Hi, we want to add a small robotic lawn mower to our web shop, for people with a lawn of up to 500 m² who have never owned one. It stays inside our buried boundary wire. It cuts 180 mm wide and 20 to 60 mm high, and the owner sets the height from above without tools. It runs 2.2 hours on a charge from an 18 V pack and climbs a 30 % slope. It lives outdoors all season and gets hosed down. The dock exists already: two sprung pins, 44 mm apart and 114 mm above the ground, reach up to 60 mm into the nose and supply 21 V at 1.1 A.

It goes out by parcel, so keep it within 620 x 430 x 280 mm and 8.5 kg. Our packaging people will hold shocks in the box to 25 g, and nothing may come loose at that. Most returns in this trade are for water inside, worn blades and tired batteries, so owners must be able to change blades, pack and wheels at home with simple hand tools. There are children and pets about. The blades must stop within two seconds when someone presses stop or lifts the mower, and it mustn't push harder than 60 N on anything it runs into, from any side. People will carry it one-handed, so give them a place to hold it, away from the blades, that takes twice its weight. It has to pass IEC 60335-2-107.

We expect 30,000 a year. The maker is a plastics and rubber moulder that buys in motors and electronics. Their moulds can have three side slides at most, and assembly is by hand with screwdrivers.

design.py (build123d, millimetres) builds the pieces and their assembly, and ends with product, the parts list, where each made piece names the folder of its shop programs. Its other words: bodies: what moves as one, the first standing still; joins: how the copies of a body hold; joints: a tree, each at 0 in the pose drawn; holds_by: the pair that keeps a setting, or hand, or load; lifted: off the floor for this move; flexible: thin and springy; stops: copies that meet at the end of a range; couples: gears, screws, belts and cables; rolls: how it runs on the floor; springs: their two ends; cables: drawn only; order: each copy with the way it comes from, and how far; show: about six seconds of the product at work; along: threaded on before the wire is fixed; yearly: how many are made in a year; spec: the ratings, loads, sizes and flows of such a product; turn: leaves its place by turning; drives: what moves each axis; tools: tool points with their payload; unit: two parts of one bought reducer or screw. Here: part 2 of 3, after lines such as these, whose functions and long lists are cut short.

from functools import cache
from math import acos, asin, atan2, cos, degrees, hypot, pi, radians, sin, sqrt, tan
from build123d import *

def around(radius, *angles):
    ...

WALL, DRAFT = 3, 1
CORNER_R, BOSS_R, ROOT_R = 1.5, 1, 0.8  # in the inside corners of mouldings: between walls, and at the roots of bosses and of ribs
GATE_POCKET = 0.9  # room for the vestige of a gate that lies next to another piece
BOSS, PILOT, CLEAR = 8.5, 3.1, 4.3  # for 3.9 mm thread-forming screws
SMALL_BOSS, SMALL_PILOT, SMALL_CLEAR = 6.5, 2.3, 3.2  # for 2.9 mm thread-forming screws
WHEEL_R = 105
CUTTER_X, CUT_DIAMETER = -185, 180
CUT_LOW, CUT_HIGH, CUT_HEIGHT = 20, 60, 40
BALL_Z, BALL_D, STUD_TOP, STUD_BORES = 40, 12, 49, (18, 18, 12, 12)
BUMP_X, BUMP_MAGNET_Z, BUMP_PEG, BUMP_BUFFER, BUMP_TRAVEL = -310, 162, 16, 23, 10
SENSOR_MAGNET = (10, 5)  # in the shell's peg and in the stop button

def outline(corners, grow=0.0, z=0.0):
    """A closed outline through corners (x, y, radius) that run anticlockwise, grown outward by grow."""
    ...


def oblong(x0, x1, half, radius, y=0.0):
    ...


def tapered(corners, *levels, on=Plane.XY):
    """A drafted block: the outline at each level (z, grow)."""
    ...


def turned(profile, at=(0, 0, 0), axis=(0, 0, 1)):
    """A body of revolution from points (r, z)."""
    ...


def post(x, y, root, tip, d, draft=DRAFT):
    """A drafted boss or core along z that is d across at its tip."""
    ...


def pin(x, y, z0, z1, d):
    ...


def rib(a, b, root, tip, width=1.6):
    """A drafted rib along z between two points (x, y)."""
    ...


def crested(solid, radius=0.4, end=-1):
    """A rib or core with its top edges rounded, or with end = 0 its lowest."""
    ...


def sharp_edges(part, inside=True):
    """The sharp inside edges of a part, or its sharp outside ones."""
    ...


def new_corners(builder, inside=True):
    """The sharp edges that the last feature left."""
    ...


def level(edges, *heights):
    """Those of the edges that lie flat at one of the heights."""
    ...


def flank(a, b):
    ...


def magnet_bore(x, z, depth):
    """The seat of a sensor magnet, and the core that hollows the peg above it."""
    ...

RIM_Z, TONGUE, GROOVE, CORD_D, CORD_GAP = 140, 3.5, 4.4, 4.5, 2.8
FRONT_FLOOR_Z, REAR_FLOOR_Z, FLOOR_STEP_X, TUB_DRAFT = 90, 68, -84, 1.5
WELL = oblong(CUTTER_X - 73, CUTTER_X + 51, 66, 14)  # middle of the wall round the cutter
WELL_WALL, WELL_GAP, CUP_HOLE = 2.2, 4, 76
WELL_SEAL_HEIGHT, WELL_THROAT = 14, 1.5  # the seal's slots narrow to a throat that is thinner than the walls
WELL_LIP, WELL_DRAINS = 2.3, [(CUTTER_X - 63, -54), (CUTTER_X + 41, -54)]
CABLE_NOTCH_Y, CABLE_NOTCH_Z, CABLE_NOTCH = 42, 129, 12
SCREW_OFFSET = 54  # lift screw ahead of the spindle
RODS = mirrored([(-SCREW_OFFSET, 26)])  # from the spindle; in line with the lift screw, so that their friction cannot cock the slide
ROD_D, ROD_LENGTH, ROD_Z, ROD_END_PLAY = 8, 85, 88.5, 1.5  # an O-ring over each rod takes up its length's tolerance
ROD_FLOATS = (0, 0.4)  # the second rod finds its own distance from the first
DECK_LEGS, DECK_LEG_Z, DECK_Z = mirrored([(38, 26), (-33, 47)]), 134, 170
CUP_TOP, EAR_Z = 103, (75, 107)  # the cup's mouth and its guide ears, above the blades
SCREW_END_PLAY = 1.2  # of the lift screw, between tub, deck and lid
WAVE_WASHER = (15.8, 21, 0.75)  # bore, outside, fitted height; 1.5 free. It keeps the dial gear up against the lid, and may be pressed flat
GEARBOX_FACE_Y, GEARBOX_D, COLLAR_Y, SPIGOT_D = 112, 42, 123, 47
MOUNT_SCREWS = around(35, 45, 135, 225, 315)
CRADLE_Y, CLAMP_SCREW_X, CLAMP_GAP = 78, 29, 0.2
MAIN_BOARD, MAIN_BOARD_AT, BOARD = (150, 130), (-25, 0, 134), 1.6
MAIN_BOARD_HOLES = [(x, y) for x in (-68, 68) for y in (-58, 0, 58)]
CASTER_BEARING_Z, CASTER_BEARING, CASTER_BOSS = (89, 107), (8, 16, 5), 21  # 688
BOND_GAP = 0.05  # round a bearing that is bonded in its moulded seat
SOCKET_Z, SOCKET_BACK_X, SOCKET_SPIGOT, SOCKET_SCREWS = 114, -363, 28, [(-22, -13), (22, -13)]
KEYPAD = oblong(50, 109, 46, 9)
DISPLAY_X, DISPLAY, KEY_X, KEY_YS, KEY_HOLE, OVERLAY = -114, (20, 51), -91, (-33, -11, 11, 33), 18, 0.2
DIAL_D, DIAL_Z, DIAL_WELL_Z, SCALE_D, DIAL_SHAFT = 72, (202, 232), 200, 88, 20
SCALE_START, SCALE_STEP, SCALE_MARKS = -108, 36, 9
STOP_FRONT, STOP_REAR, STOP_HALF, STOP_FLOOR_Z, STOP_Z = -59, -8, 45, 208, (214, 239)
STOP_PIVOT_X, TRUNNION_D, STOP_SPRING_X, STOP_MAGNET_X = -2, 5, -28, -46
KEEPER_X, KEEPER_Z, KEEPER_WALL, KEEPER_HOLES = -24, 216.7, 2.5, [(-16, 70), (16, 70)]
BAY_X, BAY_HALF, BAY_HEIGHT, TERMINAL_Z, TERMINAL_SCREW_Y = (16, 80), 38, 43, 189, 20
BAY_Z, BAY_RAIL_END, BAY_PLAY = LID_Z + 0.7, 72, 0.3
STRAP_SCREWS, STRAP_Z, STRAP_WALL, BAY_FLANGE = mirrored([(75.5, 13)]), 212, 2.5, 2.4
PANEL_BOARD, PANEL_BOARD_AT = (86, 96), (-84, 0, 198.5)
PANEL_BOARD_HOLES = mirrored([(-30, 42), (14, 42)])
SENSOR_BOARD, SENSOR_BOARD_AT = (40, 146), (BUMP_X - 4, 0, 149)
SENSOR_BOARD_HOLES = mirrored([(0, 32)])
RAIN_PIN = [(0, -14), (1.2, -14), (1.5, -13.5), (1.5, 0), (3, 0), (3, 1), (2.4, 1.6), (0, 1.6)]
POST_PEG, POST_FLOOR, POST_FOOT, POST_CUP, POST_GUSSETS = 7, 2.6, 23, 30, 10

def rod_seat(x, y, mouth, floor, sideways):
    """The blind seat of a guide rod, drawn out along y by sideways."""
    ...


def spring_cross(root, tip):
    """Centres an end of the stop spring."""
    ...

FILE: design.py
def lead_keyhole(start, end):
    """The hole that grips the blade motor's lead, along z, and the slit below it by which it is clipped on."""
    return pin(0, 0, start, end, LEAD_GRIP).fuse(Solid.make_box(LEAD_SLIT, 10, end - start, Plane((-LEAD_SLIT / 2, -10, start))))


WELL_LEAD = Plane((WELL[1][0], CABLE_NOTCH_Y, CABLE_NOTCH_Z - RIM_Z), x_dir=(0, 1, 0), z_dir=(1, 0, 0))


def make_well_seal():
    """An H section of 50 Shore A, fitted wet, whose flared lips grip the flanks of the well's two walls; the notch in the wall closes its slit tab round the blade motor's lead."""
    half, web, lip, tab = WELL_WALL / 2, WELL_GAP / 2, WELL_SEAL_HEIGHT / 2, CABLE_NOTCH / 2 + 0.8
    throat, mouth = WELL_THROAT / 2, half + 1.7
    with BuildPart() as seal:
        add(tapered(WELL, (-lip, half + WELL_LIP), (lip, half + WELL_LIP)))
        add(tapered(WELL, (-lip - 1, -half - WELL_LIP), (lip + 1, -half - WELL_LIP)), mode=Mode.SUBTRACT)
        for side in (-1, 1):
            outer, inner = ([(side * z, way * width) for z, width in ((web - (way < 0), half), (web + 1.5, half), (lip - 2.4, throat), (lip - 2, throat), (lip + 0.1, mouth), (lip + 1 + (way < 0), mouth))] for way in (1, -1))
            add(tapered(WELL, *outer).cut(tapered(WELL, *inner)), mode=Mode.SUBTRACT)
        with Locations((WELL[1][0], CABLE_NOTCH_Y, -1)):
            Box(2 * (half + WELL_LIP), 2 * tab, RIM_Z - 1 - CABLE_NOTCH_Z + tab, align=(Align.CENTER, Align.CENTER, Align.MAX))
        add(WELL_LEAD.from_local_coords(lead_keyhole(-5, 5)), mode=Mode.SUBTRACT)
    return seal.part


def make_cup_wiper():
    """Buttoned into the well's floor; its thin lip keeps clippings and grit from the rods and the lift screw."""
    r, low, high = CUP_HOLE / 2, FRONT_FLOOR_Z, FRONT_FLOOR_Z + WALL
    with BuildPart() as wiper:
        with BuildSketch(Plane.XZ):
            Polygon((r - 1.3, low - 1.5), (r + 0.8, low - 1.5), (r + 1.3, low), (r + 0.15, low), (r + 0.15, high), (r + 1.8, high), (r + 1.8, high + 1.5), (r - 1, high + 2.6),
                    (CUP_D / 2 - 0.1, high + 2.4), (CUP_D / 2 - 0.1, high + 1.6), (r - 1.3, high + 1.4), align=None)
        revolve(axis=Axis.Z)
    return wiper.part


def make_shell_post():
    """A gusseted rubber sleeve, 70 Shore A; its foot is stretched over a peg, and its socket snaps over a ball stud of the shell, and holds 40 N when wet."""
    bore, floor, foot, head, throat = POST_PEG / 2 - 0.1, POST_FLOOR + 0.3, POST_FOOT / 2, 8.3, 4.9
    with BuildPart() as sleeve:
        with BuildSketch(Plane.XZ):
            Polygon((bore, 0), (foot, 0), (foot, floor), (head + 0.1, floor), (head - 0.3, BALL_Z + 7), (throat + 1.4, BALL_Z + 7), (throat, BALL_Z + 5), (throat, BALL_Z - 4),
                    (5.6, BALL_Z - 6), (5.6, floor), (bore, floor), align=None)
            with Locations((0, BALL_Z)):
                Circle(BALL_D / 2 - 0.1, mode=Mode.SUBTRACT)
        revolve(axis=Axis.Z)
        with PolarLocations(0, POST_GUSSETS):
            add(Solid.make_loft([outline(oblong(head - 1.5, tip, half, 0.5), 0, z) for z, tip, half in ((floor - 1, foot - 0.1, 1.4), (BALL_Z - 4, head + 0.2, 1.1))], ruled=True))
    return sleeve.part


def make_bump_buffer():
    """Stretched over the shell's peg; it cushions the end of the float, and keeps the magnet in."""
    r, bore = BUMP_BUFFER / 2, BUMP_PEG / 2 - 0.25
    with BuildPart() as buffer:
        with BuildSketch(Plane.XZ):
            Polygon((0, -1.2), (r - 1, -1.2), (r, -0.2), (r, 9), (bore + 0.8, 9), (bore, 8), (bore, 0), (0, 0), align=None)
        revolve(axis=Axis.Z)
    return buffer.part


def make_ball_stud():
    """A drafted flat on the ball keeps the gate's vestige off the rubber socket."""
    flat = BALL_D / 2 - GATE_POCKET
    with BuildPart() as stud:
        Sphere(BALL_D / 2, rotation=(0, 0, 180))
        with BuildSketch(Plane.XZ):
            Polygon((flat - 0.1, -4), (BALL_D, -4), (BALL_D, 4), (flat - 0.1, 4), (flat, 0), align=None)
        extrude(amount=BALL_D / 2, both=True, mode=Mode.SUBTRACT)
        add(post(0, 0, 0, STUD_TOP - BALL_Z, 7.6))
        add([post(0, 0, -7, STUD_TOP - BALL_Z - 3, 5.9, 0.5), pin(0, 0, 0, 10, SMALL_CLEAR)], mode=Mode.SUBTRACT)
        split(bisect_by=Plane.XY.offset(-4.6))
    return stud.part


# ---------------------------------------------------------------- controls
DIAL_RIBS, DIAL_CAP, DIAL_SPIGOT, DIAL_FLATS, DIAL_SEAT_Z = 44, (52, 1.2), 18, 11, (206, 216)
STOP_BASE, STOP_TOP = oblong(STOP_FRONT, STOP_REAR, STOP_HALF, 5), [(-57, -26, 4), (-12, -31, 4), (-12, 31, 4), (-57, 26, 4)]
STOP_FLUTES, STOP_FLUTE_PITCH, STOP_ROOF = 7, 10.5, 2.6
STOP_SPRING = (16, 1.0, STOP_Z[1] - STOP_ROOF - STOP_FLOOR_Z)  # outside, wire, fitted length
STOP_SWING = round(degrees(asin((STOP_Z[0] - STOP_FLOOR_Z) / (STOP_PIVOT_X - STOP_FRONT))), 1)  # until its front edge meets the step


def flatted(d, across, z0, z1, grow=0.0, draft=0.0):
    """A round spigot with two flats; its sizes hold at z1."""
    flats = tapered(oblong(-d, d, across / 2 + grow, 1), (z0 - 1, (z1 - z0 + 1) * tan(radians(draft))), (z1 + 1, -tan(radians(draft))))
    return post(0, 0, z0, z1, d + 2 * grow, draft).intersect(flats).solid()


def make_dial():
    low, high = DIAL_Z
    r = DIAL_D / 2
    with BuildPart() as dial:
        add(turned([(0, high), (r - 6, high), (r - 1.2, high - 3), (r, low), (r - 2.9, low), (r - 4, high - 4.8), (r - 7, high - 3.4), (0, high - 3.4)]))
        add(flatted(DIAL_SPIGOT, DIAL_FLATS, DIAL_SEAT_Z[0], high - 2, 3, -0.6))
        fillet(level(sharp_edges(dial.part), high - 4.8, high - 3.4), CORNER_R)
        with PolarLocations(0, DIAL_RIBS):
            add(Solid.make_cone(1.5, 1.8, high - low - 2, Plane((r + 0.65, 0, low + 2), z_dir=(-0.045, 0, 1))), mode=Mode.SUBTRACT)
        add([flatted(DIAL_SPIGOT, DIAL_FLATS, DIAL_SEAT_Z[0] - 1, DIAL_SEAT_Z[1], 0.1, DRAFT), pin(0, 0, low, high, CLEAR), flatted(DIAL_SPIGOT, DIAL_FLATS, DIAL_SEAT_Z[1] + WALL, high, 0, -0.6),
             pin(0, 0, high - DIAL_CAP[1], high + 1, DIAL_CAP[0] + 0.4)], mode=Mode.SUBTRACT)
        fillet(level(sharp_edges(dial.part), DIAL_SEAT_Z[1], DIAL_SEAT_Z[1] + WALL), ROOT_R)
        add(crested(rib((0, -DIAL_FLATS / 2 + 0.3), (0, DIAL_FLATS / 2 - 0.3), DIAL_SEAT_Z[1] - 1, DIAL_SEAT_Z[1] + GATE_POCKET, 3.2)), mode=Mode.SUBTRACT)  # clears the dial gear's gate
        chamfer(dial.faces().filter_by(Axis.Z).filter_by_position(Axis.Z, DIAL_SEAT_Z[0] - 0.1, DIAL_SEAT_Z[0] + 0.1)[0].inner_wires()[0].edges(), 0.5)
        with BuildSketch(Plane.XY.offset(high)):  # the pointer
            with PolarLocations(r - 8, 1, SCALE_START + SCALE_STEP * (CUT_HEIGHT - CUT_LOW) / 5):
                Rectangle(3, 1.4)
        extrude(amount=-0.5, mode=Mode.SUBTRACT)
    return dial.part


def make_dial_cap():
    """Soft; it plugs the bore over the dial's screw, and is peeled out by its edge."""
    d, t = DIAL_CAP
    with BuildPart() as cap:
        add([turned([(0, 0), (d / 2, 0), (d / 2 - 0.1, t), (0, t)]), flatted(DIAL_SPIGOT, DIAL_FLATS, -7, 0.5, 0.5, -4)])
        add(flatted(DIAL_SPIGOT, DIAL_FLATS, -8, 0, -1.5, DRAFT), mode=Mode.SUBTRACT)
    return cap.part


def make_keypad_overlay():
    """Adhesive film, embossed over the keys and clear over the display; drawn flat and in one colour"""
    with BuildPart() as overlay:
        with BuildSketch():
            add(Face(outline(KEYPAD)))
        extrude(amount=OVERLAY)
    return overlay.part


def make_stop_button():
    low, high = STOP_Z
    with BuildPart() as button:
        add(Solid.make_loft([outline(STOP_BASE, 0, low), outline(STOP_BASE, -0.15, low + 6), outline(STOP_TOP, 0.3, high - 1), outline(STOP_TOP, -0.7, high)], ruled=True))
        for side in (-1, 1):  # arms with trunnions, and the tabs that stop it under the keepers
            add(tapered(oblong(STOP_REAR - 8, STOP_PIVOT_X + 3.2, 2.2, 0.5, side * (STOP_HALF - 1.8)), (low, 0), (low + 5.6, -0.1)))
            add(turned([(0, -2), (TRUNNION_D / 2, -2), (TRUNNION_D / 2, 4.5), (TRUNNION_D / 2 - 0.5, 5), (0, 5)], (STOP_PIVOT_X, side * STOP_HALF, low), (0, side, 0)))
            add(tapered(oblong(STOP_MAGNET_X - 4, STOP_MAGNET_X + 6, 3, 1, side * (STOP_HALF + 1.5)), (low, 0), (KEEPER_Z, -0.1)))
        add(Solid.make_loft([outline(STOP_BASE, -2.4, low - 0.1), outline(STOP_BASE, -2.7, low + 5.4), outline([(x, y * 1.02, 4) for x, y, _ in STOP_TOP], -2.4, high - STOP_ROOF)], ruled=True), mode=Mode.SUBTRACT)
        fillet(level(sharp_edges(button.part), high - STOP_ROOF), CORNER_R)
        add(post(STOP_MAGNET_X, 0, high - 1, low, SENSOR_MAGNET[0] + 3.4))
        fillet(new_corners(button), ROOT_R)
        add(spring_cross(high - 1, high - STOP_ROOF - 3))
        add(crested(magnet_bore(STOP_MAGNET_X, low, high - low - STOP_ROOF), ROOT_R), mode=Mode.SUBTRACT)
        front = STOP_FRONT
        with GridLocations(1, STOP_FLUTE_PITCH, 1, STOP_FLUTES):  # in the front face
            add(Solid.make_loft([outline(oblong(front - 2, front + 0.9, 2.2, 0.6), 0, low + 6.5), outline(oblong(front - 2, front + 2.8, 2.6, 0.6), 0, high + 1)], ruled=True), mode=Mode.SUBTRACT)
        with BuildSketch(Plane.XY.offset(high)):  # grip on the top
            with Locations((-34, 0)), PolarLocations(0, 1, 45), GridLocations(4.5, 1, 15, 1):
                Rectangle(1.2, 90)
            add(Face(outline(STOP_TOP, -4)), mode=Mode.INTERSECT)
            with Locations((STOP_TOP[0][0] + 3.8, 0)):  # the seam along its front
                Rectangle(1, 2 * STOP_TOP[3][1] - 5)
        extrude(amount=-0.3, mode=Mode.SUBTRACT)
    return button.part


def make_stop_keeper():
    """Lies over a trunnion and a tab of the stop button, and floors the gap under the surround; rain falls through its notch"""
    near, far = STOP_HALF + 0.9, KEEPER_HOLES[0][1] + 10
    with BuildPart() as keeper:
        add(tapered([(-30, near, 2), (-13, near, 1), (-13, 63, 3), (13, 63, 3), (13, near, 1), (32, near, 4), (50, 64, 4), (50, far, 4), (-30, far, 8)], (0, 0), (KEEPER_WALL, -0.1)))
        add([pin(x, y, -1, 4, SMALL_CLEAR) for x, y in KEEPER_HOLES], mode=Mode.SUBTRACT)
    return keeper.part


def make_stop_spring():
    """A coil spring, drawn as its envelope"""
    outer, wire, length = STOP_SPRING
    with BuildPart() as spring:
        with BuildSketch():
            Circle(outer / 2)
            Circle(outer / 2 - wire, mode=Mode.SUBTRACT)
        extrude(amount=length)
    return spring.part


def make_rain_pin():
    with BuildPart() as electrode:
        add(turned(RAIN_PIN))
    return electrode.part


# ---------------------------------------------------------------- charging socket behind the nose opening
SOCKET = [(-29, -20, 4), (29, -20, 4), (41, 8, 5), (34, 19, 4), (-34, 19, 4), (-41, 8, 5)]  # y, z of its inside
SOCKET_DEPTH, SOCKET_WALL = 26, 2.4
CONTACT, CONTACT_TAB, CONTACT_Y, CONTACT_BEND = (12, 22, 1.2), (6.3, 22), 10, 1.2  # the lead is soldered to the tab
CONTACT_BARRIER = 10  # the height of the wall between the two
BATTERY = (58, 72, 40)  # five 18650 cells lie across it, two on three


def make_charging_socket():
    """Built along z, which points out of the nose; its back lies on z = 0. The cup behind it is potted round the contacts' tabs."""
    with BuildPart() as socket:
        add(tapered(SOCKET, (0, SOCKET_WALL - 0.6), (SOCKET_DEPTH, SOCKET_WALL)))
        add(tapered(SOCKET, (WALL, -0.55), (SOCKET_DEPTH + 1, 0.05)), mode=Mode.SUBTRACT)
        fillet(sharp_edges(socket.part), CORNER_R)
        r = SOCKET_SPIGOT / 2
        add(turned([(r - 2.3, 1), (r, 1), (r - 0.1, -8.4), (r - 0.7, -9), (r - 2.1, -9)]))
        add(rib((0, SOCKET[0][1] - 0.5), (0, SOCKET[3][1] + 0.5), WALL - 1, WALL + CONTACT_BARRIER, 1.8))
        fillet(sharp_edges(socket.part), ROOT_R)
        with BuildSketch(Plane.XY.offset(-1)):
            with Locations(*SOCKET_SCREWS):
                Circle(SMALL_CLEAR / 2)
            with PolarLocations(CONTACT_Y - CONTACT[2] / 2, 2):
                Rectangle(CONTACT[2] + 0.2, CONTACT_TAB[0] + 0.2)
        extrude(amount=WALL + 2, mode=Mode.SUBTRACT)
        with Locations((0, 0, WALL)), PolarLocations(CONTACT_Y + 0.4, 2):  # room for the contacts' bends
            Box(2, CONTACT_TAB[0] + 0.2, 2 * CONTACT_BEND, mode=Mode.SUBTRACT)
    return socket.part


def make_charging_contact():
    """The face lies on z = 0; its blade is bent down at y = 0."""
    (width, height, t), (blade, length), r = CONTACT, CONTACT_TAB, CONTACT_BEND
    with BuildPart() as contact:
        with BuildSketch():
            with Locations((0, -r - 2 - height / 2 + 2)):
                RectangleRounded(width, height - 4, 1.5)
            with Locations((0, -r - 1.5)):
                Rectangle(blade, 3)
        extrude(amount=t)
        with BuildSketch(Plane.YZ):
            with Locations((-r, -r)):
                Circle(r + t)
                Circle(r, mode=Mode.SUBTRACT)
                Rectangle(5, 5, align=Align.MIN, mode=Mode.INTERSECT)
            with Locations((0, -r)):
                Rectangle(t, length - r, align=(Align.MIN, Align.MAX))
        extrude(amount=blade / 2, both=True)
    return contact.part


def make_bay_cap():
    """Built along z, which points to the rear; it seals the bay's mouth, and its ribs cushion the pack."""
    mouth = oblong(-BAY_HALF, BAY_HALF, BAY_HEIGHT / 2, 3)
    with BuildPart() as plug:
        add([tapered(mouth, (0, 2.6), (BAY_FLANGE, 2.4)), tapered(mouth, (1, 1.25), (-2.6, 1.2), (-3.8, 0.2))])
        add(tapered(mouth, (0, -2), (-5, -1.9)), mode=Mode.SUBTRACT)
        add([rib((x, -BAY_HEIGHT / 2 + 1), (x, BAY_HEIGHT / 2 - 1), 1, -4, 2) for x in (-16, 16)] + [rib((-14, 0), (14, 0), 1, 9, 2.2)])
    return plug.part


def make_bay_strap():
    """Keeps the cap in, and with it the pack on its terminals."""
    back = BAY_X[1] + BAY_FLANGE
    with BuildPart() as strap:
        add(tapered(oblong(STRAP_SCREWS[0][0] - 4.5, back + 3.5, 20, 1), (STRAP_Z, 0), (STRAP_Z + STRAP_WALL, -0.1)))
        add(tapered(oblong(back, back + 3.5, 20, 1), (STRAP_Z, 0), (BAY_Z + BAY_HEIGHT / 2 + 3, -0.3)))
        add([pin(x, y, STRAP_Z - 1, STRAP_Z + 4, SMALL_CLEAR) for x, y in STRAP_SCREWS], mode=Mode.SUBTRACT)
    return strap.part


def make_battery():
    """Its socket has a lead-in; two fingers pull it out by the lip of the pocket in its rear face."""
    length, width, height = BATTERY
    with BuildPart() as pack:
        Box(length, width, height, align=(Align.MIN, Align.CENTER, Align.MIN))
        fillet(pack.edges().filter_by(Axis.X), 4)
        fillet(pack.faces().sort_by(Axis.X)[0].edges(), CORNER_R)
        add(tapered(oblong(-25.2, 25.2, 8.7, 0.4, TERMINAL_Z - BAY_Z), (0, 0.6), (1, 0), (7, 0), on=Plane.YZ), mode=Mode.SUBTRACT)
        with BuildSketch(Plane.XZ):
            Polygon(*((length - x, height - z) for x, z in ((0, 19), (0, 6), (2, 6), (2, 2), (9, 2), (9, 19))), align=None)
        extrude(amount=14, both=True, mode=Mode.SUBTRACT)
    return pack.part


def make_battery_terminal():
    with BuildPart() as block:
        add(tapered(oblong(-25, 25, 8.5, 1.5), (0, 0), (5.3, 0), (6.5, -1), on=Plane.YZ))
        add(tapered(oblong(-14, 14, 6, 1), (-10, -0.5), (-8, -0.2), (1, -0.2), on=Plane.YZ))
        add([turned([(0, 0), (SMALL_CLEAR / 2, 0), (SMALL_CLEAR / 2, 2.5), (3.2, 2.5), (3.2, 7), (0, 7)], (0, y, 0), (1, 0, 0)) for y in (-TERMINAL_SCREW_Y, TERMINAL_SCREW_Y)], mode=Mode.SUBTRACT)
    return block.part


def make_caster_cap():
    """Stretched over a caster's boss, so that what passes its bearings stays out of the tub."""
    r, roof = CASTER_BOSS / 2 - 0.3, STEM_TOP + 1.5 - CASTER_BEARING_Z[1] - CASTER_BEARING[2]
    with BuildPart() as cap:
        add(turned([(r + 0.6, -7), (r + 1.6, -7), (r + 1.6, roof + 0.5), (r + 0.6, roof + 1.5), (0, roof + 1.5), (0, roof), (r, roof), (r, -6.2)]))
    return cap.part


# ---------------------------------------------------------------- wheel drives, built along z, which is the distance from the mower's middle
WHEEL_Y, WHEEL_SPLIT, TYRE_R, TYRE_WALL, SPIKES, SPIKE_PHASE = (137, 182), 160, 94.5, 4, 24, 76
SPOKES, SPOKE_PHASE, COVER_SEAT, COVER_BEAD, COVER_DISH, COVER_WALL = 5, 21, 165, 0.65, 9, 2.2
COVER_R, COVER_BEAD_Z = TYRE_R - TYRE_WALL - 0.35, COVER_SEAT + 2.8
COVER_GATE_X = COVER_R + 0.1
SPOKE = [(26, -6.6, 0.5), (86, -2.6, 0.5), (86, 2.6, 0.5), (26, 6.6, 0.5)]  # the five join in one flush star
COVER_POCKET = [(32, 12, 2), (71, 10, 2), (66, 28, 2), (31, 38, 2), (27, 24, 2)]
AXLE_SEAT, AXLE_D, AXLE_FLATS, HUB_Y, HUB_FLATS = 12, 11.9, 10, (134, 154), 19  # the bearing slips over the seal's track to its seat
AXLE_END, PUSH_OUT_HOLES = HUB_Y[1] + WALL + 0.5, around(76, 15, 135, 255)  # the washer seats on the shaft's end; a rod through a hole pushes the cover off
MOTOR_Y, GEAR_RATIO = (22, 60), 169
MOTOR_PILOT, FLANGE_SCREW_R = (34, 8), 20.9  # two set screws in the gearbox's sleeve lock the motor's pilot
SUN_Y, SUN_SEAT = (MOTOR_Y[1] + MOTOR_PILOT[1] + 1, MOTOR_Y[1] + MOTOR_PILOT[1] + 9), (4, 3.2)  # the end of the motor's shaft, and across its flats
FLANGE_SCREWS = [Plane((0, 0, MOTOR_Y[1] + MOTOR_PILOT[1] / 2), z_dir=(way, 0, 0)) for way in (-1, 1)]
GEARBOX_SCREWS = around(17.5, 0, 90, 180, 270)  # M3 on a 35 mm circle
AXLE_BEARING, AXLE_SEAL = (12, 21, 5), (12, 22, 5)  # 6801, and a DIN 3760 lip seal


def make_drive_wheel():
    """Two staggered rows of spikes."""
    inner, outer = WHEEL_Y
    bore, web = TYRE_R - TYRE_WALL, HUB_Y[1]
    spike = [(TYRE_R - 1.5, -3.6, 0.5), (TYRE_R + 3, -1.7, 4), (WHEEL_R, -1.1, 0.9), (WHEEL_R, 1.1, 0.9), (TYRE_R + 3, 1.7, 4), (TYRE_R - 1.5, 3.6, 0.5)]
    with BuildPart() as wheel:
        add(turned([(0, web), (bore + 0.3, web), (bore + 0.6, inner), (TYRE_R - 0.4, inner), (TYRE_R, WHEEL_SPLIT), (TYRE_R - 0.4, outer), (bore + 0.1, outer), (bore - 0.2, COVER_SEAT + 5),
                    (bore - 0.2, COVER_SEAT + 2.9), (bore + 0.45, COVER_SEAT + 2.9), (bore + 0.45, COVER_SEAT + 1.5), (bore - 0.2, COVER_SEAT - 0.4), (bore - 0.3, AXLE_END), (0, AXLE_END)]))
        with PolarLocations(0, SPIKES, SPIKE_PHASE):
            add(tapered(spike, (WHEEL_SPLIT, 0), (outer - 0.3, -0.25)))
        with PolarLocations(0, SPIKES, SPIKE_PHASE + 180 / SPIKES):
            add(tapered(spike, (WHEEL_SPLIT, 0), (inner + 0.3, -0.25)))
        add([post(0, 0, web + 1, HUB_Y[0], 26.5), turned([(57, web + 1), (59.8, web + 1), (59.5, inner + 3), (57.3, inner + 3)])])
        with PolarLocations(0, 12):
            add([rib((12, 0), (bore + 1.5, 0), web + 1, inner + 3, 2), rib((bore - 7, 0), (bore + 1, 0), web + 1, COVER_SEAT, 2)])
        with BuildSketch(Plane.XY.offset(web)):
            RegularPolygon(HUB_FLATS / 2 + 0.03, 6, major_radius=False)
        extrude(amount=HUB_Y[0] - web - 0.5, taper=-0.5, mode=Mode.SUBTRACT)
        add([pin(0, 0, web - 1, web + 5, AXLE_D + 0.3), *(pin(x, y, web - 1, web + 5, 8) for x, y in PUSH_OUT_HOLES)], mode=Mode.SUBTRACT)
    return wheel.part


def cover_relief(t):
    """The wheel cover's dish with hub, spokes and the wedge-shaped pocket beside each spoke; or what lies t behind it."""
    r, face = COVER_R, WHEEL_Y[1]
    floor = face - COVER_DISH - t
    rim = [(r - t + 0.3, COVER_SEAT - 1), (r - t, face - 3.2)] if t else [(r - 0.2, COVER_SEAT), (r + COVER_BEAD - 0.02, COVER_SEAT + 1.8), (r + COVER_BEAD, COVER_BEAD_Z), (r, COVER_BEAD_Z), (r - 0.3, face - 1.5), (r - 1.3, face - 0.6)]
    star = [(*tuple(Vector(x, y).rotate(Axis.Z, SPOKE_PHASE + 360 * k / SPOKES))[:2], radius) for k in range(SPOKES) for x, y, radius in SPOKE]
    with BuildPart() as spokes:
        with BuildSketch(Plane.XZ):
            with BuildLine():
                Polyline((4, face + 5.5 - t), (0, face + 5.5 - t), (0, floor - 2), (79.5 + t / 2, floor - 2), (79.5 + t / 2, face - 3.6 - t))
                RadiusArc((4, face + 5.5 - t), (79.5 + t / 2, face - 3.6 - t), 320)
            make_face()
        revolve(axis=Axis.Z)
        add(tapered(star, (floor - 1, 4.4 - t), (face + 6, 0.2 - t)), mode=Mode.INTERSECT)
    with BuildPart() as relief:
        add(turned([(0, rim[0][1]), *rim, (82 + t * 0.7, face + 0.4 - t), (80.5 + t * 0.7, face - 2.5 - t), (78 + t * 0.8, face - 3 - t), (75 + t * 0.8, floor), (0, floor)]))
        with PolarLocations(0, SPOKES, SPOKE_PHASE):
            add(tapered(COVER_POCKET, (floor - 5, t - 1.5), (floor + 0.5, t)), mode=Mode.SUBTRACT)
        add(spokes.part)
    return relief.part


def make_wheel_cover():
    """Its snap bead has a flat, on which the gate lies clear of the wheel's groove"""
    with BuildPart() as cover:
        add(cover_relief(0))
        add(cover_relief(COVER_WALL), mode=Mode.SUBTRACT)
        split(bisect_by=Plane.YZ.offset(COVER_GATE_X), keep=Keep.BOTTOM)
    return cover.part


def make_wheel_hub():
    with BuildPart() as hub:
        with BuildSketch(Plane.XY.offset(HUB_Y[0])):
            RegularPolygon(HUB_FLATS / 2, 6, major_radius=False)
            fillet(vertices(), 1)
        extrude(amount=HUB_Y[1] - HUB_Y[0])
        add(flatted(AXLE_D, AXLE_FLATS, *HUB_Y, 0.05), mode=Mode.SUBTRACT)
    return hub.part


def make_bearing_housing():
    face, r = GEARBOX_FACE_Y, SPIGOT_D / 2
    seat, seal, width = AXLE_BEARING[1] / 2 + BOND_GAP, AXLE_SEAL[1] / 2, AXLE_BEARING[2]
    with BuildPart() as housing:
        add(tapered(oblong(-30.5, 30.5, 30.5, 6), (COLLAR_Y, 0), (COLLAR_Y + WALL, -0.1)))
        add(turned([(0, face), (r - 0.7, face), (r - 0.1, face + 1), (r, COLLAR_Y), (0, COLLAR_Y)]))
        add(turned([(13.8, face + WALL), (r - 2.35, face + WALL), (r - 2.2, COLLAR_Y + 4), (13.6, COLLAR_Y + 4)]), mode=Mode.SUBTRACT)
        fillet(sharp_edges(housing.part), ROOT_R)
        add([pin(x, y, face + WALL, face + WALL + 1, M3_SEAL[1] + 0.1) for x, y in GEARBOX_SCREWS], mode=Mode.SUBTRACT)  # flat seats for the sealing washers
        add(turned([(0, face), (9.1, face), (9.2, face + WALL), (seat - 0.02, face + WALL), (seat + 0.04, face + WALL + width), (seal - 0.05, face + WALL + width), (seal + 0.03, COLLAR_Y + 2), (seal + 0.5, COLLAR_Y + WALL), (0, COLLAR_Y + WALL)]), mode=Mode.SUBTRACT)
        add([pin(x, y, face, face + 4, SMALL_CLEAR) for x, y in GEARBOX_SCREWS] + [pin(x, y, COLLAR_Y, COLLAR_Y + 4, CLEAR) for x, y in MOUNT_SCREWS], mode=Mode.SUBTRACT)
    return housing.part


def make_gearbox_clamp():
    """A strap over the gearbox; its feet stand a little above the posts, so that the screws draw it tight."""
    r = GEARBOX_D / 2
    with BuildPart() as clamp:
        with BuildSketch(Plane.XZ):
            Circle(r + WALL)
            with Locations((0, CLAMP_GAP)):
                Rectangle(2 * CLAMP_SCREW_X + 11, WALL, align=(Align.CENTER, Align.MIN))
            Circle(r, mode=Mode.SUBTRACT)
            with Locations((0, CLAMP_GAP)):
                Rectangle(80, 40, align=(Align.CENTER, Align.MAX), mode=Mode.SUBTRACT)
        extrude(amount=7, both=True)
        add(tapered(oblong(-40, 40, 6, 1), (0, 0.5), (r + WALL + 1, 0)), mode=Mode.INTERSECT)
        add([pin(x, 0, 0, 6, CLEAR) for x in (-CLAMP_SCREW_X, CLAMP_SCREW_X)], mode=Mode.SUBTRACT)
    return clamp.part


def make_wheel_motor_stator():
    back, front = MOTOR_Y
    r, pilot, face = GEARBOX_D / 2, MOTOR_PILOT[0] / 2 - 0.02, front + MOTOR_PILOT[1]
    with BuildPart() as stator:
        add(turned([(0, back), (r - 3, back), (r - 2, back + 6), (r, back + 6), (r, front), (pilot, front), (pilot, face - 0.5), (pilot - 0.5, face), (2.05, face), (2.05, front - 4), (17, front - 4), (17, front - 8), (9.5, front - 8), (9.5, back + 13), (17, back + 13), (17, back + 9), (2.05, back + 9), (2.05, back + 4), (0, back + 4)]))
        add([way.from_local_coords(pin(0, 0, FLANGE_SCREW_R - 6, r, 4.1)) for way in FLANGE_SCREWS], mode=Mode.SUBTRACT)
    return stator.part


def make_wheel_motor_rotor():
    back, front = MOTOR_Y
    with BuildPart() as rotor:
        add(turned([(0, back + 4.05), (2, back + 4.05), (2, back + 13), (9, back + 13), (9, front - 8), (2, front - 8), (2, SUN_Y[0]), (0, SUN_Y[0])]))
        add(flatted(*SUN_SEAT, *SUN_Y))
        chamfer(rotor.edges().group_by(Axis.Z)[-1], 0.3)
    return rotor.part


def make_gearbox_case():
    back, r, (pilot, sleeve) = MOTOR_Y[1], GEARBOX_D / 2, MOTOR_PILOT
    with BuildPart() as case:
        add(turned([(pilot / 2, back), (r, back), (r, GEARBOX_FACE_Y), (AXLE_SEAT / 2 + 0.05, GEARBOX_FACE_Y), (AXLE_SEAT / 2 + 0.05, GEARBOX_FACE_Y - 12), (17.5, GEARBOX_FACE_Y - 12), (17.5, back + sleeve), (pilot / 2, back + sleeve)]))
        add([way.from_local_coords(pin(0, 0, 0, r + 1, 4)) for way in FLANGE_SCREWS], mode=Mode.SUBTRACT)
        add([pin(x, y, GEARBOX_FACE_Y - 8, GEARBOX_FACE_Y, 3) for x, y in GEARBOX_SCREWS], mode=Mode.SUBTRACT)
    return case.part


def make_gearbox_sun():
    """Bonded onto the flats of the motor's shaft, against their shoulder, before the motor goes into the gearbox."""
    back, front = SUN_Y
    with BuildPart() as sun:
        add(turned([(0, back), (4.5, back), (4.5, front - 0.6), (3.9, front), (0, front)]))
        add(flatted(*SUN_SEAT, *SUN_Y, 0.02), mode=Mode.SUBTRACT)
    return sun.part


def make_gearbox_output():
    """The flatted output shaft; its three planet stages are drawn as one carrier"""
    back, seat, end = MOTOR_Y[1] + MOTOR_PILOT[1], GEARBOX_FACE_Y + WALL + AXLE_BEARING[2], AXLE_END
    with BuildPart() as output:
        add(turned([(0, back + 10), (5, back + 10), (5, back + 1), (16.9, back + 1), (16.9, GEARBOX_FACE_Y - 12.05), (AXLE_SEAT / 2, GEARBOX_FACE_Y - 12.05),
                    (AXLE_SEAT / 2, seat), (AXLE_D / 2, seat + 0.5), (AXLE_D / 2, HUB_Y[0]), (0, HUB_Y[0])]))
        add(flatted(AXLE_D, AXLE_FLATS, HUB_Y[0], end))
        chamfer(output.edges().group_by(Axis.Z)[-1], 0.8)
        add(pin(0, 0, end - 14, end, 5), mode=Mode.SUBTRACT)
    return output.part


# ---------------------------------------------------------------- casters, built on the floor under the swivel axis
CASTER_R, CASTER_WIDTH, CASTER_TRAIL, CASTER_AXLE_D = 35, 26, 20, 6
FORK_GAP, FORK_Z, STEM_COLLAR = 14.5, (74, 86), 10.5
END_PLAY = 0.25  # under the axle's clip
# The stem slides in its bearings. When the mower is lifted, the caster drops onto its clip and takes the magnet in its tip away from a Hall switch.
CASTER_DROP, STEM_D, STEM_TOP, LIFT_MAGNET = 10, 7.95, 142, (6, 5)
STEM_GROOVE_Z, LIFT_MAGNET_Z = CASTER_BEARING_Z[1] + CASTER_BEARING[2] + CASTER_DROP, STEM_TOP - LIFT_MAGNET[1]
FORK_HALF = FORK_GAP + WALL + 0.5  # over the axle's bosses
STEM_GROOVE, AXLE_GROOVE = (7, STEM_GROOVE_Z, STEM_GROOVE_Z + 0.95), (5, FORK_HALF + END_PLAY, FORK_HALF + END_PLAY + 0.75)  # for DIN 6799 clips
CASTER_STEM = [(0, FORK_Z[0]), (3.5, FORK_Z[0]), (4, FORK_Z[0] + 0.8), (4, FORK_Z[1]), (STEM_COLLAR / 2, FORK_Z[1]), (STEM_COLLAR / 2, CASTER_BEARING_Z[0]),
               (STEM_D / 2, CASTER_BEARING_Z[0]), (STEM_D / 2, STEM_TOP - 0.6), (STEM_D / 2 - 0.3, STEM_TOP), (LIFT_MAGNET[0] / 2 + 0.05, STEM_TOP), (LIFT_MAGNET[0] / 2 + 0.05, LIFT_MAGNET_Z), (0, LIFT_MAGNET_Z)]
CASTER_AXLE = [(0, -FORK_HALF - 2), (4.5, -FORK_HALF - 2), (5, -FORK_HALF - 1.5), (5, -FORK_HALF), (CASTER_AXLE_D / 2, -FORK_HALF),
               (CASTER_AXLE_D / 2, FORK_HALF + 2.3), (CASTER_AXLE_D / 2 - 0.5, FORK_HALF + 3), (0, FORK_HALF + 3)]


def fork_gap():
    return tapered(oblong(-40, 60, FORK_GAP, 1), (20, 0.3), (FORK_Z[0], -0.4))


def make_caster_fork():
    low, high = FORK_Z
    side = [(CASTER_TRAIL - 11, CASTER_R - 10, 8), (CASTER_TRAIL + 9, CASTER_R - 10, 8), (CASTER_TRAIL + 11, CASTER_R + 4, 10), (14, low + WALL, 3), (-14, low + WALL, 3), (-14, low - 8, 6)]
    with BuildPart() as fork:
        add(tapered(side, (-25, 0), (25, 0), on=Plane.XZ))
        add(tapered(oblong(-40, 60, FORK_GAP + WALL, 1), (20, 0.3), (low + WALL, -0.4)), mode=Mode.INTERSECT)
        add(fork_gap(), mode=Mode.SUBTRACT)
        add(post(0, 0, low + 1, high, 14))
        add([turned([(0, FORK_GAP + 1), (6, FORK_GAP + 1), (5.5, FORK_HALF), (0, FORK_HALF)], (CASTER_TRAIL, 0, CASTER_R), (0, way, 0)) for way in (-1, 1)])
        add([post(0, 0, end, (low + high) / 2, CASTER_BEARING[0] - 0.15, 0.6) for end in (low - 1, high + 1)], mode=Mode.SUBTRACT)
        with Locations((CASTER_TRAIL, 0, CASTER_R)):
            Cylinder(CASTER_AXLE_D / 2 + 0.12, 50, rotation=(90, 0, 0), mode=Mode.SUBTRACT)
    return fork.part

def make_caster_wheel():
    half, bore = CASTER_WIDTH / 2, CASTER_AXLE_D / 2 + 0.15
    with BuildPart() as wheel:
        with BuildSketch(Plane.XZ):
            with BuildLine():
                Polyline((CASTER_R - 1.5, half), (CASTER_R - 3.3, half), (CASTER_R - 3.6, 1.5), (6.4, 1.5), (6, FORK_GAP - 0.3), (bore + 0.15, FORK_GAP - 0.3), (bore, 0))
                mirror(about=Plane.XZ)
                ThreePointArc((CASTER_R - 1.5, half), (CASTER_R, 0), (CASTER_R - 1.5, -half))
            make_face()
        revolve(axis=Axis.Z)
        with PolarLocations(0, 6):
            add([rib((5, 0), (CASTER_R - 2.5, 0), 0, way * (half - 4), 1.8) for way in (-1, 1)])
    return wheel.part


def grooved(profile, groove):
    d, low, high = groove
    with BuildPart() as shaft:
        add(turned(profile))
        add(turned([(d / 2, low), (d, low), (d, high), (d / 2, high)]), mode=Mode.SUBTRACT)
    return shaft.part


def make_caster_stem():
    """Knurled where the fork is pressed on."""
    return grooved(CASTER_STEM, STEM_GROOVE)


def make_caster_axle():
    return grooved(CASTER_AXLE, AXLE_GROOVE)


# ---------------------------------------------------------------- cutter, built about the spindle with the blades on z = 0
BLADE, BLADE_EYE, BLADE_HOLE, BLADE_BEVEL, BLADES = (35, 18, 0.6), 9, 8.2, 20, 3
PIVOT_R = round(sqrt((CUT_DIAMETER / 2) ** 2 - (BLADE[1] / 2) ** 2) - BLADE[0] + BLADE_EYE, 1)
DISC_R, DISC_Z, HUB_Z, HUB_SCREWS = 75, 1.2, (15, 21, 28.5), around(15, 60, 180, 300)
HUB_PILOT, HUB_FLANGE, HUB_BOSS, INSERT_Z = 12, 44, 20, DISC_Z + 8
INSERT_HOLE, INSERT_FLANGE, INSERT_BOSS = 5.6, (8, 0.8), 11.5  # for an M4 heat-set insert with a 6.3 knurl; it reaches through, so that the blade screw tightens on brass
INSERT_THREAD_Z = DISC_Z + 1.7  # below it, a counterbore clears the run-out of the screw's thread
BLADE_SCREW = [(0, -3), (5.2, -3), (6, -2.2), (6, 0), (4, 0), (4, DISC_Z), (1.8, DISC_Z), (1.8, DISC_Z + 0.65), (2, DISC_Z + 0.85), (2, DISC_Z + 7.6), (1.6, DISC_Z + 8), (0, DISC_Z + 8)]
BLADE_SOCKET = (3, 2.2)
SPINDLE_D, SPINDLE_FLAT, SET_SCREW_Z = 8, 3.5, 24.7
SPINDLE_END, SPINDLE_TAP, HUB_HOLE = 15.5, 10, 4.5  # an M4 screw draws the hub's floor against the end of the shaft
BLADE_MOTOR, MOTOR_SEAT_Z, MOTOR_SCREWS = (57, 63.5), 36, around(19, 45, 135, 225, 315)  # M4 on a 38 mm circle
CUP_D, CUP_WALL, SPINDLE_SEAL, LEAD_D, LEAD_GRIP, LEAD_SLIT, LEAD_Z = 70, 2.4, (8, 16, 4), 5, 4.6, 1, 92
LEAD_SLOT = [(-5.5, -5.5, 3), (5.5, -5.5, 3), (5.9, 14, 1), (-5.9, 14, 1)]  # round the lead, and open to the cup's mouth
CUP_RIM, CAP_SPIGOT, CAP_SEAT, EAR_BORE = 75, 67.2, (1.6, 2.6), 8.1  # the O-ring's seat is so wide and deep; the ears are drilled
CAP_LEAD_IN, CAP_LEAD_ANGLE, CAP_LEAD_BLEND = 2, 18, 0.5  # eases the greased O-ring into its seat, ISO 3601-2
CAP_SEAT_R, CAP_SEAT_Z, CAP_FOOT_Z = CAP_SPIGOT / 2 + CAP_SEAT[0], CUP_TOP - CAP_LEAD_IN - CAP_SEAT[1], CUP_TOP - 6
CAP_MOUTH_R = CAP_SEAT_R + CAP_LEAD_IN * tan(radians(CAP_LEAD_ANGLE))
CAP_SCREWS, SHIELD_SCREWS, SHIELD_Z, SHIELD_R = around(41, 0, 120, 240), around(29.5, 0, 90, 180, 270), 24, 97
SHIELD_RIM_Z, GUARD_DROP, COMB_SLOTS, COMB_SLOT, COMB_ARC = 4, 5, 19, 8, 132
MODULE, GEAR_TEETH, PINION_TEETH, SHIFT, BACKLASH = 1.5, 60, 12, 0.3, 0.4
GEAR_Z, GEAR_WEB_Z, PINION_Z = (178, 186), (181, 183.6), (177.5, 186.5)
RING_SEAT_Z = GEAR_WEB_Z[1] + 1  # the collar under the friction ring keeps it past the lid's lead-in, also with the dial pushed down
LEAD, THREAD_D, THREAD_DEPTH, THREAD_Z, THREAD_PLAY, THREAD_FLANK = 10, 18, 2.5, (104, 166), 0.3, 30
NUT_Z, NUT_ARC, LIFT_FOOT_Z = 89, 300, FRONT_FLOOR_Z + WALL + 0.15
LIFT_RATIO = GEAR_TEETH / PINION_TEETH


def make_blade():
    """Built about its eye."""
    length, width, t = BLADE
    run = t / tan(radians(BLADE_BEVEL))
    with BuildPart() as blade:
        with BuildSketch(Plane.YZ.offset(-BLADE_EYE)):
            Polygon((-width / 2, 0), (width / 2, 0), (width / 2 - run, t), (run - width / 2, t), align=None)
        extrude(amount=length)
        Cylinder(BLADE_HOLE / 2, 4, mode=Mode.SUBTRACT)
    return blade.part


def make_blade_screw():
    """An M4 shoulder screw with a 3 mm hexagon socket."""
    with BuildPart() as screw:
        add(turned(BLADE_SCREW))
        with BuildSketch(Plane.XY.offset(-3)):
            RegularPolygon(BLADE_SOCKET[0] / 2, 6, major_radius=False)
        extrude(amount=BLADE_SOCKET[1], mode=Mode.SUBTRACT)
    return screw.part


def make_blade_disc():
    pivots = around(PIVOT_R, 0, 120, 240)
    with BuildPart() as disc:
        add(turned([(6.1, HUB_Z[0] - WALL), (24, HUB_Z[0] - WALL), (50, DISC_Z), (DISC_R, DISC_Z), (DISC_R - 0.1, DISC_Z + 5), (DISC_R - 2.4, DISC_Z + 5), (DISC_R - 2.6, DISC_Z + WALL), (50.6, DISC_Z + WALL), (24.6, HUB_Z[0]), (6.1, HUB_Z[0])]))
        add([post(x, y, DISC_Z + 1, INSERT_Z, INSERT_BOSS) for x, y in pivots])
        add([pin(x, y, 0, 20, CLEAR) for x, y in HUB_SCREWS] + [pin(x, y, 0, INSERT_Z + 1, INSERT_HOLE) for x, y in pivots], mode=Mode.SUBTRACT)
    return disc.part


def make_blade_hub():
    low, flange, top = HUB_Z
    with BuildPart() as hub:
        add([pin(0, 0, low - 2.5, low, HUB_PILOT), pin(0, 0, low, flange, HUB_FLANGE), pin(0, 0, flange, top, HUB_BOSS)])
        circles = hub.edges().filter_by(GeomType.CIRCLE)
        chamfer(circles.group_by(Axis.Z)[0] + circles.group_by(Axis.Z)[-1] + circles.group_by(SortBy.RADIUS)[-1], 0.5)
        r = SPINDLE_D / 2
        add(turned([(0, low - 2.5), (HUB_HOLE / 2, low - 2.5), (HUB_HOLE / 2, SPINDLE_END), (r, SPINDLE_END), (r, top - 0.3), (r + 0.3, top), (0, top)]), mode=Mode.SUBTRACT)
        add([pin(x, y, low, flange, 4) for x, y in HUB_SCREWS], mode=Mode.SUBTRACT)
        add(turned([(0, 0), (2, 0), (2, 11), (0, 11)], (0, 0, SET_SCREW_Z), (1, 1, 0)), mode=Mode.SUBTRACT)
    return hub.part


def make_blade_shield():
    """Its skirt reaches below the blades all round; in front it is a comb, which passes grass but no finger."""
    z, t, r, rim = SHIELD_Z, 2.5, SHIELD_R, SHIELD_RIM_Z
    with BuildPart() as shield:
        add(turned([(24, z - 6), (25.6, z - 6), (25.8, z - t), (79, z - t), (r - 3.2, 11), (r - t - 0.2, rim), (r - t, -GUARD_DROP), (r - 0.2, -GUARD_DROP), (r, rim), (r - 0.9, 12.4), (79.8, z), (23.8, z)]))
        with PolarLocations(r, COMB_SLOTS, 180 - COMB_ARC / 2, COMB_ARC, endpoint=True):
            add(tapered(oblong(-6, 3, COMB_SLOT / 2, 0.5), (-GUARD_DROP - 1, 0), (rim, -0.4)), mode=Mode.SUBTRACT)
        add([pin(x, y, z - 4, z + 1, SMALL_CLEAR) for x, y in SHIELD_SCREWS], mode=Mode.SUBTRACT)
    return shield.part


def thread_turn(inner, outer, width, z, start=0.0, turns=1.0):
    """A right-handed trapezoid ridge that is width wide at the radius inner, and widens outward to outer."""
    wide = width / 2 + (outer - inner) * tan(radians(THREAD_FLANK))
    section = Face(Wire.make_polygon([(inner, 0, z - width / 2), (outer, 0, z - wide), (outer, 0, z + wide), (inner, 0, z + width / 2)]))
    return Solid.sweep(section, Wire([Edge.make_helix(LEAD, LEAD * turns, inner, (0, 0, z))]), is_frenet=True).rotate(Axis.Z, start)


def make_motor_cup():
    """Holds the blade motor; two ears slide on the guide rods, and the nut between them rides on the lift screw. The motor's lead drops into a slot."""
    floor, top, (low, high) = MOTOR_SEAT_Z - WALL, CUP_TOP, EAR_Z
    root = THREAD_D / 2 - THREAD_DEPTH
    ridge = thread_turn(root + THREAD_PLAY, THREAD_D / 2 + 1, LEAD / 2 - THREAD_DEPTH * tan(radians(THREAD_FLANK)) - THREAD_PLAY, (NUT_Z + top) / 2 - LEAD * NUT_ARC / 720, -NUT_ARC / 2, NUT_ARC / 360)
    with BuildPart() as cup:
        add([post(0, 0, top, floor, CUP_D), post(0, 0, top, CAP_SEAT_Z - CUP_WALL, CUP_RIM), post(0, 0, floor + 1, floor - 3.5, SPINDLE_SEAL[1] + 5)])
        add([turned([(0, low), (6.6, low), (7, top), (6.9, high), (0, high)], (x, y, 0)) for x, y in RODS] + [post(-SCREW_OFFSET, 0, top, NUT_Z, THREAD_D + 6)] + [post(x, y, floor + 1, SHIELD_Z, SMALL_BOSS) for x, y in SHIELD_SCREWS])
        add([web for x, y in RODS for web in (rib((x * 0.58, y * 0.58), (x * 0.92, y * 0.92), top, low + 3, 2.6), rib((x, y * 0.4), (x, y * 0.8), top, NUT_Z + 1, 2.4))])
        add([rib((-33, y), (-SCREW_OFFSET + 7, y), top, NUT_Z + 1, 2.4) for y in (-7.5, 7.5)])
        fillet(sharp_edges(cup.part), ROOT_R)
        add([rib((x * 0.84, y * 0.84), (x * 0.96, y * 0.96), top, top - 9, 2.4) for x, y in CAP_SCREWS] + [post(x, y, top, top - 10, SMALL_BOSS) for x, y in CAP_SCREWS])
        add(crested(post(0, 0, top + 1, MOTOR_SEAT_Z, CUP_D - 2 * CUP_WALL), CORNER_R, 0), mode=Mode.SUBTRACT)
        add(turned([(0, CAP_SEAT_Z), (CAP_SEAT_R, CAP_SEAT_Z), (CAP_SEAT_R, top - CAP_LEAD_IN), (CAP_MOUTH_R, top), (0, top)]), mode=Mode.SUBTRACT)
        fillet([edge for edge in cup.edges(Select.LAST).filter_by(GeomType.CIRCLE) if CAP_SEAT_R - 0.01 < edge.radius < CAP_MOUTH_R + 0.01 and edge.arc_center.Z > CAP_SEAT_Z + 1], CAP_LEAD_BLEND)
        add([pin(0, 0, MOTOR_SEAT_Z - SPINDLE_SEAL[2], MOTOR_SEAT_Z + 1, SPINDLE_SEAL[1]), pin(0, 0, 20, MOTOR_SEAT_Z, SPINDLE_D + 2), *(pin(x, y, floor - 1, floor + 4, CLEAR) for x, y in MOTOR_SCREWS),
             *(post(x, y, SHIELD_Z - 1, floor, SMALL_PILOT - 0.1, 0.7) for x, y in SHIELD_SCREWS), *(post(x, y, top + 1, top - 8.5, SMALL_PILOT - 0.1, 0.7) for x, y in CAP_SCREWS)], mode=Mode.SUBTRACT)
        add([pin(x, y, low - 1, high + 1, EAR_BORE) for x, y in RODS], mode=Mode.SUBTRACT)
        r = THREAD_D / 2 + THREAD_PLAY
        add(turned([(0, NUT_Z - 1), (r + 0.1, NUT_Z - 1), (r, (NUT_Z + top) / 2), (r + 0.1, top + 1), (0, top + 1)]).cut(ridge).translate((-SCREW_OFFSET, 0, 0)), mode=Mode.SUBTRACT)
        add(lead_slot(), mode=Mode.SUBTRACT)
    return cup.part


LEAD_WAY = Vector(0, 1, 0)
CUP_LEAD = Plane((0, 0, LEAD_Z), x_dir=(-1, 0, 0), z_dir=LEAD_WAY)


def lead_slot(grow=0.0, end=CUP_RIM):
    return tapered(LEAD_SLOT, (CUP_D / 2 - 5, grow), (end, grow), on=CUP_LEAD)


def make_cup_cap():
    """Its shoulder pushes the O-ring past the cup's lead-in."""
    top, r = CUP_TOP, CAP_SPIGOT / 2
    with BuildPart() as cap:
        with BuildSketch(Plane.XY.offset(top)):
            Circle(CUP_RIM / 2)
            for x, y in CAP_SCREWS:
                SlotCenterPoint((x * 0.9, y * 0.9), (x, y), 8)
            with Locations(*CAP_SCREWS):
                Circle(SMALL_CLEAR / 2, mode=Mode.SUBTRACT)
        extrude(amount=2.5)
        add(turned([(r - 1.8, top + 1), (CAP_SEAT_R - 0.1, top + 1), (CAP_SEAT_R - 0.15, top - CAP_LEAD_IN), (r, top - CAP_LEAD_IN), (r - 0.04, CAP_FOOT_Z + 0.6), (r - 0.5, CAP_FOOT_Z), (r - 1.7, CAP_FOOT_Z)]))
    return cap.part


def make_blade_motor_stator():
    (d, length), z = BLADE_MOTOR, MOTOR_SEAT_Z
    with BuildPart() as stator:
        add(turned([(4.05, z), (d / 2 - 1, z), (d / 2, z + 1), (d / 2, z + length - 1), (d / 2 - 1, z + length), (0, z + length), (0, z + length - 2), (4.05, z + length - 2), (4.05, z + length - 9), (25, z + length - 9),
                    (25, z + length - 15), (14, z + length - 15), (14, z + 15), (25, z + 15), (25, z + 9), (4.05, z + 9)]))
        add([pin(x, y, z, z + 8, 4) for x, y in MOTOR_SCREWS], mode=Mode.SUBTRACT)
    return stator.part


def make_blade_motor_rotor():
    length, z = BLADE_MOTOR[1], MOTOR_SEAT_Z
    with BuildPart() as rotor:
        add(turned([(0, SPINDLE_END + SPINDLE_TAP), (2, SPINDLE_END + SPINDLE_TAP), (2, SPINDLE_END), (3.5, SPINDLE_END), (4, SPINDLE_END + 0.5),
                    (4, z + 15), (13.5, z + 15), (13.5, z + length - 15), (4, z + length - 15), (4, z + length - 2.05), (0, z + length - 2.05)]))
        with Locations(Plane((0, 0, SET_SCREW_Z), x_dir=(1, 1, 0))), Locations((SPINDLE_FLAT + 1, 0, 0)):
            Box(2, 8, 6, mode=Mode.SUBTRACT)
    return rotor.part


def make_grommet():
    """Clipped over the lead and pushed down the cup's slot, which closes its slit; the cap holds it down, and the cap's O-ring runs across it."""
    top, ledge, bore, rim = CUP_TOP + 0.3, CAP_FOOT_Z - 0.6, CAP_SPIGOT / 2, CUP_RIM / 2
    inner, outer = bore - 1.6, rim + 1.5
    flanges = [[(inner, 80), (bore - 0.1, 80), (bore - 0.1, ledge), (inner, ledge)], [(rim + 0.15, CUP_TOP - 4.5), (outer, CUP_TOP - 4.5), (outer, top), (rim + 0.15, top)]]
    with BuildPart() as grommet:
        add(turned([(inner, 80), (outer, 80), (outer, top), (CAP_MOUTH_R + 0.1, top), (CAP_SEAT_R, CUP_TOP - CAP_LEAD_IN), (CAP_SEAT_R, CAP_SEAT_Z), (bore + 0.1, CAP_SEAT_Z), (bore + 0.1, ledge), (inner, ledge)]))
        add(lead_slot(0.7), mode=Mode.INTERSECT)
        add([turned(flange).intersect(lead_slot(2.4)).solid() for flange in flanges])
        add(CUP_LEAD.from_local_coords(lead_keyhole(inner - 2, outer + 2)), mode=Mode.SUBTRACT)
    return grommet.part


def toothed(teeth, shift, phase):
    """The outline of an involute spur gear, 20 degrees, with the middle of a tooth at phase."""
    pitch, angle = MODULE * teeth / 2, radians(20)
    base, tip, root = pitch * cos(angle), pitch + MODULE * (1 + shift), pitch - MODULE * (1.25 - shift)

    def flank(r, side, k):
        roll = acos(min(base / r, 1))
        half = (pi / 2 + 2 * shift * tan(angle) - BACKLASH / 2 / MODULE) / teeth + tan(angle) - angle - tan(roll) + roll
        return Vector(r, 0).rotate(Axis.Z, phase + 360 * k / teeth + side * degrees(half))
    start = max(base, root)
    flanks = [Edge.make_three_point_arc(*(flank(r, side, k) for r in (start, (3 * start + 2 * tip) / 5, tip))) for k in range(teeth) for side in (-1, 1)]
    tips = [Edge.make_line(flank(tip, -1, k), flank(tip, 1, k)) for k in range(teeth)]
    feet = [Edge.make_line(flank(root, side, k), flank(start, side, k)) for k in range(teeth) for side in (-1, 1) if root < start]
    return Face(Wire([*flanks, *tips, *feet, *(Edge.make_line(flank(root, 1, k), flank(root, -1, k + 1)) for k in range(teeth))]))


def make_dial_gear():
    r, rim, foot = DIAL_SHAFT / 2, MODULE * GEAR_TEETH / 2 - 4.9, DECK_Z + WALL + WAVE_WASHER[2]
    with BuildPart() as gear:
        with BuildSketch(Plane.XY.offset(GEAR_Z[0])):
            add(toothed(GEAR_TEETH, -SHIFT, 180 + 180 / GEAR_TEETH))
        extrude(amount=GEAR_Z[1] - GEAR_Z[0])
        add([post(0, 0, GEAR_Z[1] + 1, GEAR_WEB_Z[1], 2 * rim), post(0, 0, GEAR_Z[0] - 1, GEAR_WEB_Z[0], 2 * rim)], mode=Mode.SUBTRACT)
        add([turned([(0, foot), (r, foot), (r + 0.1, GEAR_WEB_Z[1] - 1), (r + 1.2, GEAR_WEB_Z[1] - 1), (r + 1.15, RING_SEAT_Z), (r + 0.1, RING_SEAT_Z), (r - 0.15, DIAL_SEAT_Z[0] - 0.3), (0, DIAL_SEAT_Z[0] - 0.3)]), flatted(DIAL_SPIGOT, DIAL_FLATS, DIAL_SEAT_Z[0] - 1, DIAL_SEAT_Z[1], draft=DRAFT)])
        fillet(level(sharp_edges(gear.part), DIAL_SEAT_Z[0] - 0.3).filter_by(GeomType.LINE), ROOT_R)
        chamfer(level(gear.edges(), DIAL_SEAT_Z[1]), 0.5)
        add(post(0, 0, DECK_Z, DIAL_SEAT_Z[0] - 3, 14.1, 0.65), mode=Mode.SUBTRACT)
        fillet([edge for edge in level(sharp_edges(gear.part), *GEAR_WEB_Z, DIAL_SEAT_Z[0] - 3) if edge.radius > rim - 1 or edge.radius < r + 1], CORNER_R)
        fillet(level(sharp_edges(gear.part), GEAR_WEB_Z[1], RING_SEAT_Z), 0.5)  # at the friction ring's seat
        add([post(0, 0, DIAL_SEAT_Z[0] - 4, DIAL_SEAT_Z[1], PILOT - 0.1, 0.6),
             *(tapered(oblong(x - 1.3, x + 1.3, 2.9, 1.1), (DIAL_SEAT_Z[0] - 0.5, 0), (DIAL_SEAT_Z[1] + 1, 0.15)) for x in (-5.4, 5.4))], mode=Mode.SUBTRACT)
    return gear.part


def make_lift_screw():
    """A hollow screw with its pinion; two flats along the mould's parting let the thread draw."""
    foot, (low, high), root = LIFT_FOOT_Z, THREAD_Z, THREAD_D / 2 - THREAD_DEPTH
    middle = CUT_HEIGHT + (NUT_Z + CUP_TOP) / 2
    groove = thread_turn(root, THREAD_D / 2 + 0.5, LEAD / 2 - THREAD_DEPTH * tan(radians(THREAD_FLANK)), middle - LEAD / 2, 180)
    with BuildPart() as screw:
        add(pin(0, 0, low, high, THREAD_D))
        for turn in range(-4, 4):
            add(groove.translate((0, 0, turn * LEAD)), mode=Mode.SUBTRACT)
        with Locations((-root - 3.3, 0, (low + high) / 2), (root + 3.3, 0, (low + high) / 2)):
            Box(6, THREAD_D, high - low + 2, mode=Mode.SUBTRACT)
        add([turned([(0, foot), (5.8, foot), (6.3, foot + 0.5), (6.3, low), (0, low)]), pin(0, 0, high, PINION_Z[0], THREAD_D + 0.2)])
        with BuildSketch(Plane.XY.offset(PINION_Z[0])):
            add(toothed(PINION_TEETH, SHIFT, 0))
        extrude(amount=PINION_Z[1] - PINION_Z[0])
        add(turned([(0, foot), (4.3, foot), (3.9, middle), (4.2, high), (5.4, high + 2), (5.6, PINION_Z[1]), (0, PINION_Z[1])]), mode=Mode.SUBTRACT)
    return screw.part


def make_gear_deck():
    """Bridges the well: the top bearing of the lift screw, the rods' upper seats and the dial gear's pin."""
    z, stop, seat = DECK_Z, CUT_HIGH + EAR_Z[1], ROD_Z + ROD_LENGTH + ROD_END_PLAY
    with BuildPart() as deck:
        add(tapered([(-68, -36, 10), (-33, -58, 14), (47, -34, 10), (47, 34, 10), (-33, 58, 14), (-68, 36, 10)], (z, 0), (z + WALL, -0.1)))
        add([post(x, y, z + 1, DECK_LEG_Z, 12.6) for x, y in DECK_LEGS] + [post(0, 0, z + 1, z + 22, 13.8, 0.65)])
        add([post(x, y, z + 1, stop, 13).fuse(post(x, y, z + 1, seat + 2.4, 13)) for x, y in RODS] + [post(-SCREW_OFFSET, 0, z + 1, PINION_Z[0] - SCREW_END_PLAY, THREAD_D + 6)])
        add([post(x, y, z + 4, DECK_LEG_Z + WALL, 8.2).fuse(pin(x, y, DECK_LEG_Z - 1, z, CLEAR)) for x, y in DECK_LEGS] + [post(0, 0, z - 1, z + 23, 9.2)], mode=Mode.SUBTRACT)
        add([rod_seat(x, y, stop - 1, seat, sideways).fuse(post(x, y, stop - 1, stop + 1.2, ROD_D, 27)) for (x, y), sideways in zip(RODS, ROD_FLOATS)], mode=Mode.SUBTRACT)
        add(post(-SCREW_OFFSET, 0, PINION_Z[0], z - 1, THREAD_D + 0.45), mode=Mode.SUBTRACT)
    return deck.part


# ---------------------------------------------------------------- boards, bare
def board(size, holes, pins=()):
    with BuildPart() as plate:
        with BuildSketch():
            RectangleRounded(*size, 3)
            with Locations(*holes):
                Circle(SMALL_CLEAR / 2, mode=Mode.SUBTRACT)
            for at in pins:
                with Locations(at):
                    Circle(POWER_PIN_HOLE / 2, mode=Mode.SUBTRACT)
        extrude(amount=BOARD)
    return plate.part


def make_main_board():
    _, x, y = MAIN_PLUGS["J1"]
    return board(MAIN_BOARD, MAIN_BOARD_HOLES, [(x, y + k * POWER_PITCH) for k in (-1, 0, 1)])


def make_panel_board():
    return board(PANEL_BOARD, PANEL_BOARD_HOLES)


def make_sensor_board():
    return board(SENSOR_BOARD, SENSOR_BOARD_HOLES)


# Headers with their keyed plugs: length, width and height when mated, and places on their boards (x, y).
CONNECTORS = {"Power connector": (11.8, 8.5, 16.5), "Motor connector": (15.7, 7.4, 17), "Blade connector": (12.7, 4.4, 17),
              "Sensor connector": (21.9, 4.5, 8), "Panel connector": (19.9, 4.5, 8), "Pair connector": (7.4, 5.8, 10)}
MAIN_PLUGS = {"J1": ("Power connector", 8, -52), "J2": ("Pair connector", -52, 57), "J3": ("Motor connector", -66, -17), "J4": ("Motor connector", -66, 17),
              "J5": ("Blade connector", -66, CABLE_NOTCH_Y), "J6": ("Sensor connector", -66, -40), "J7": ("Panel connector", 20, 46)}
PANEL_PLUGS = {"J1": ("Panel connector", 28, 22), "J2": ("Pair connector", 30, -32)}
SENSOR_PLUGS = {"J1": ("Sensor connector", 14, -24)}
POWER_PITCH, POWER_PIN_HOLE = 3.96, 1.7  # JST VH
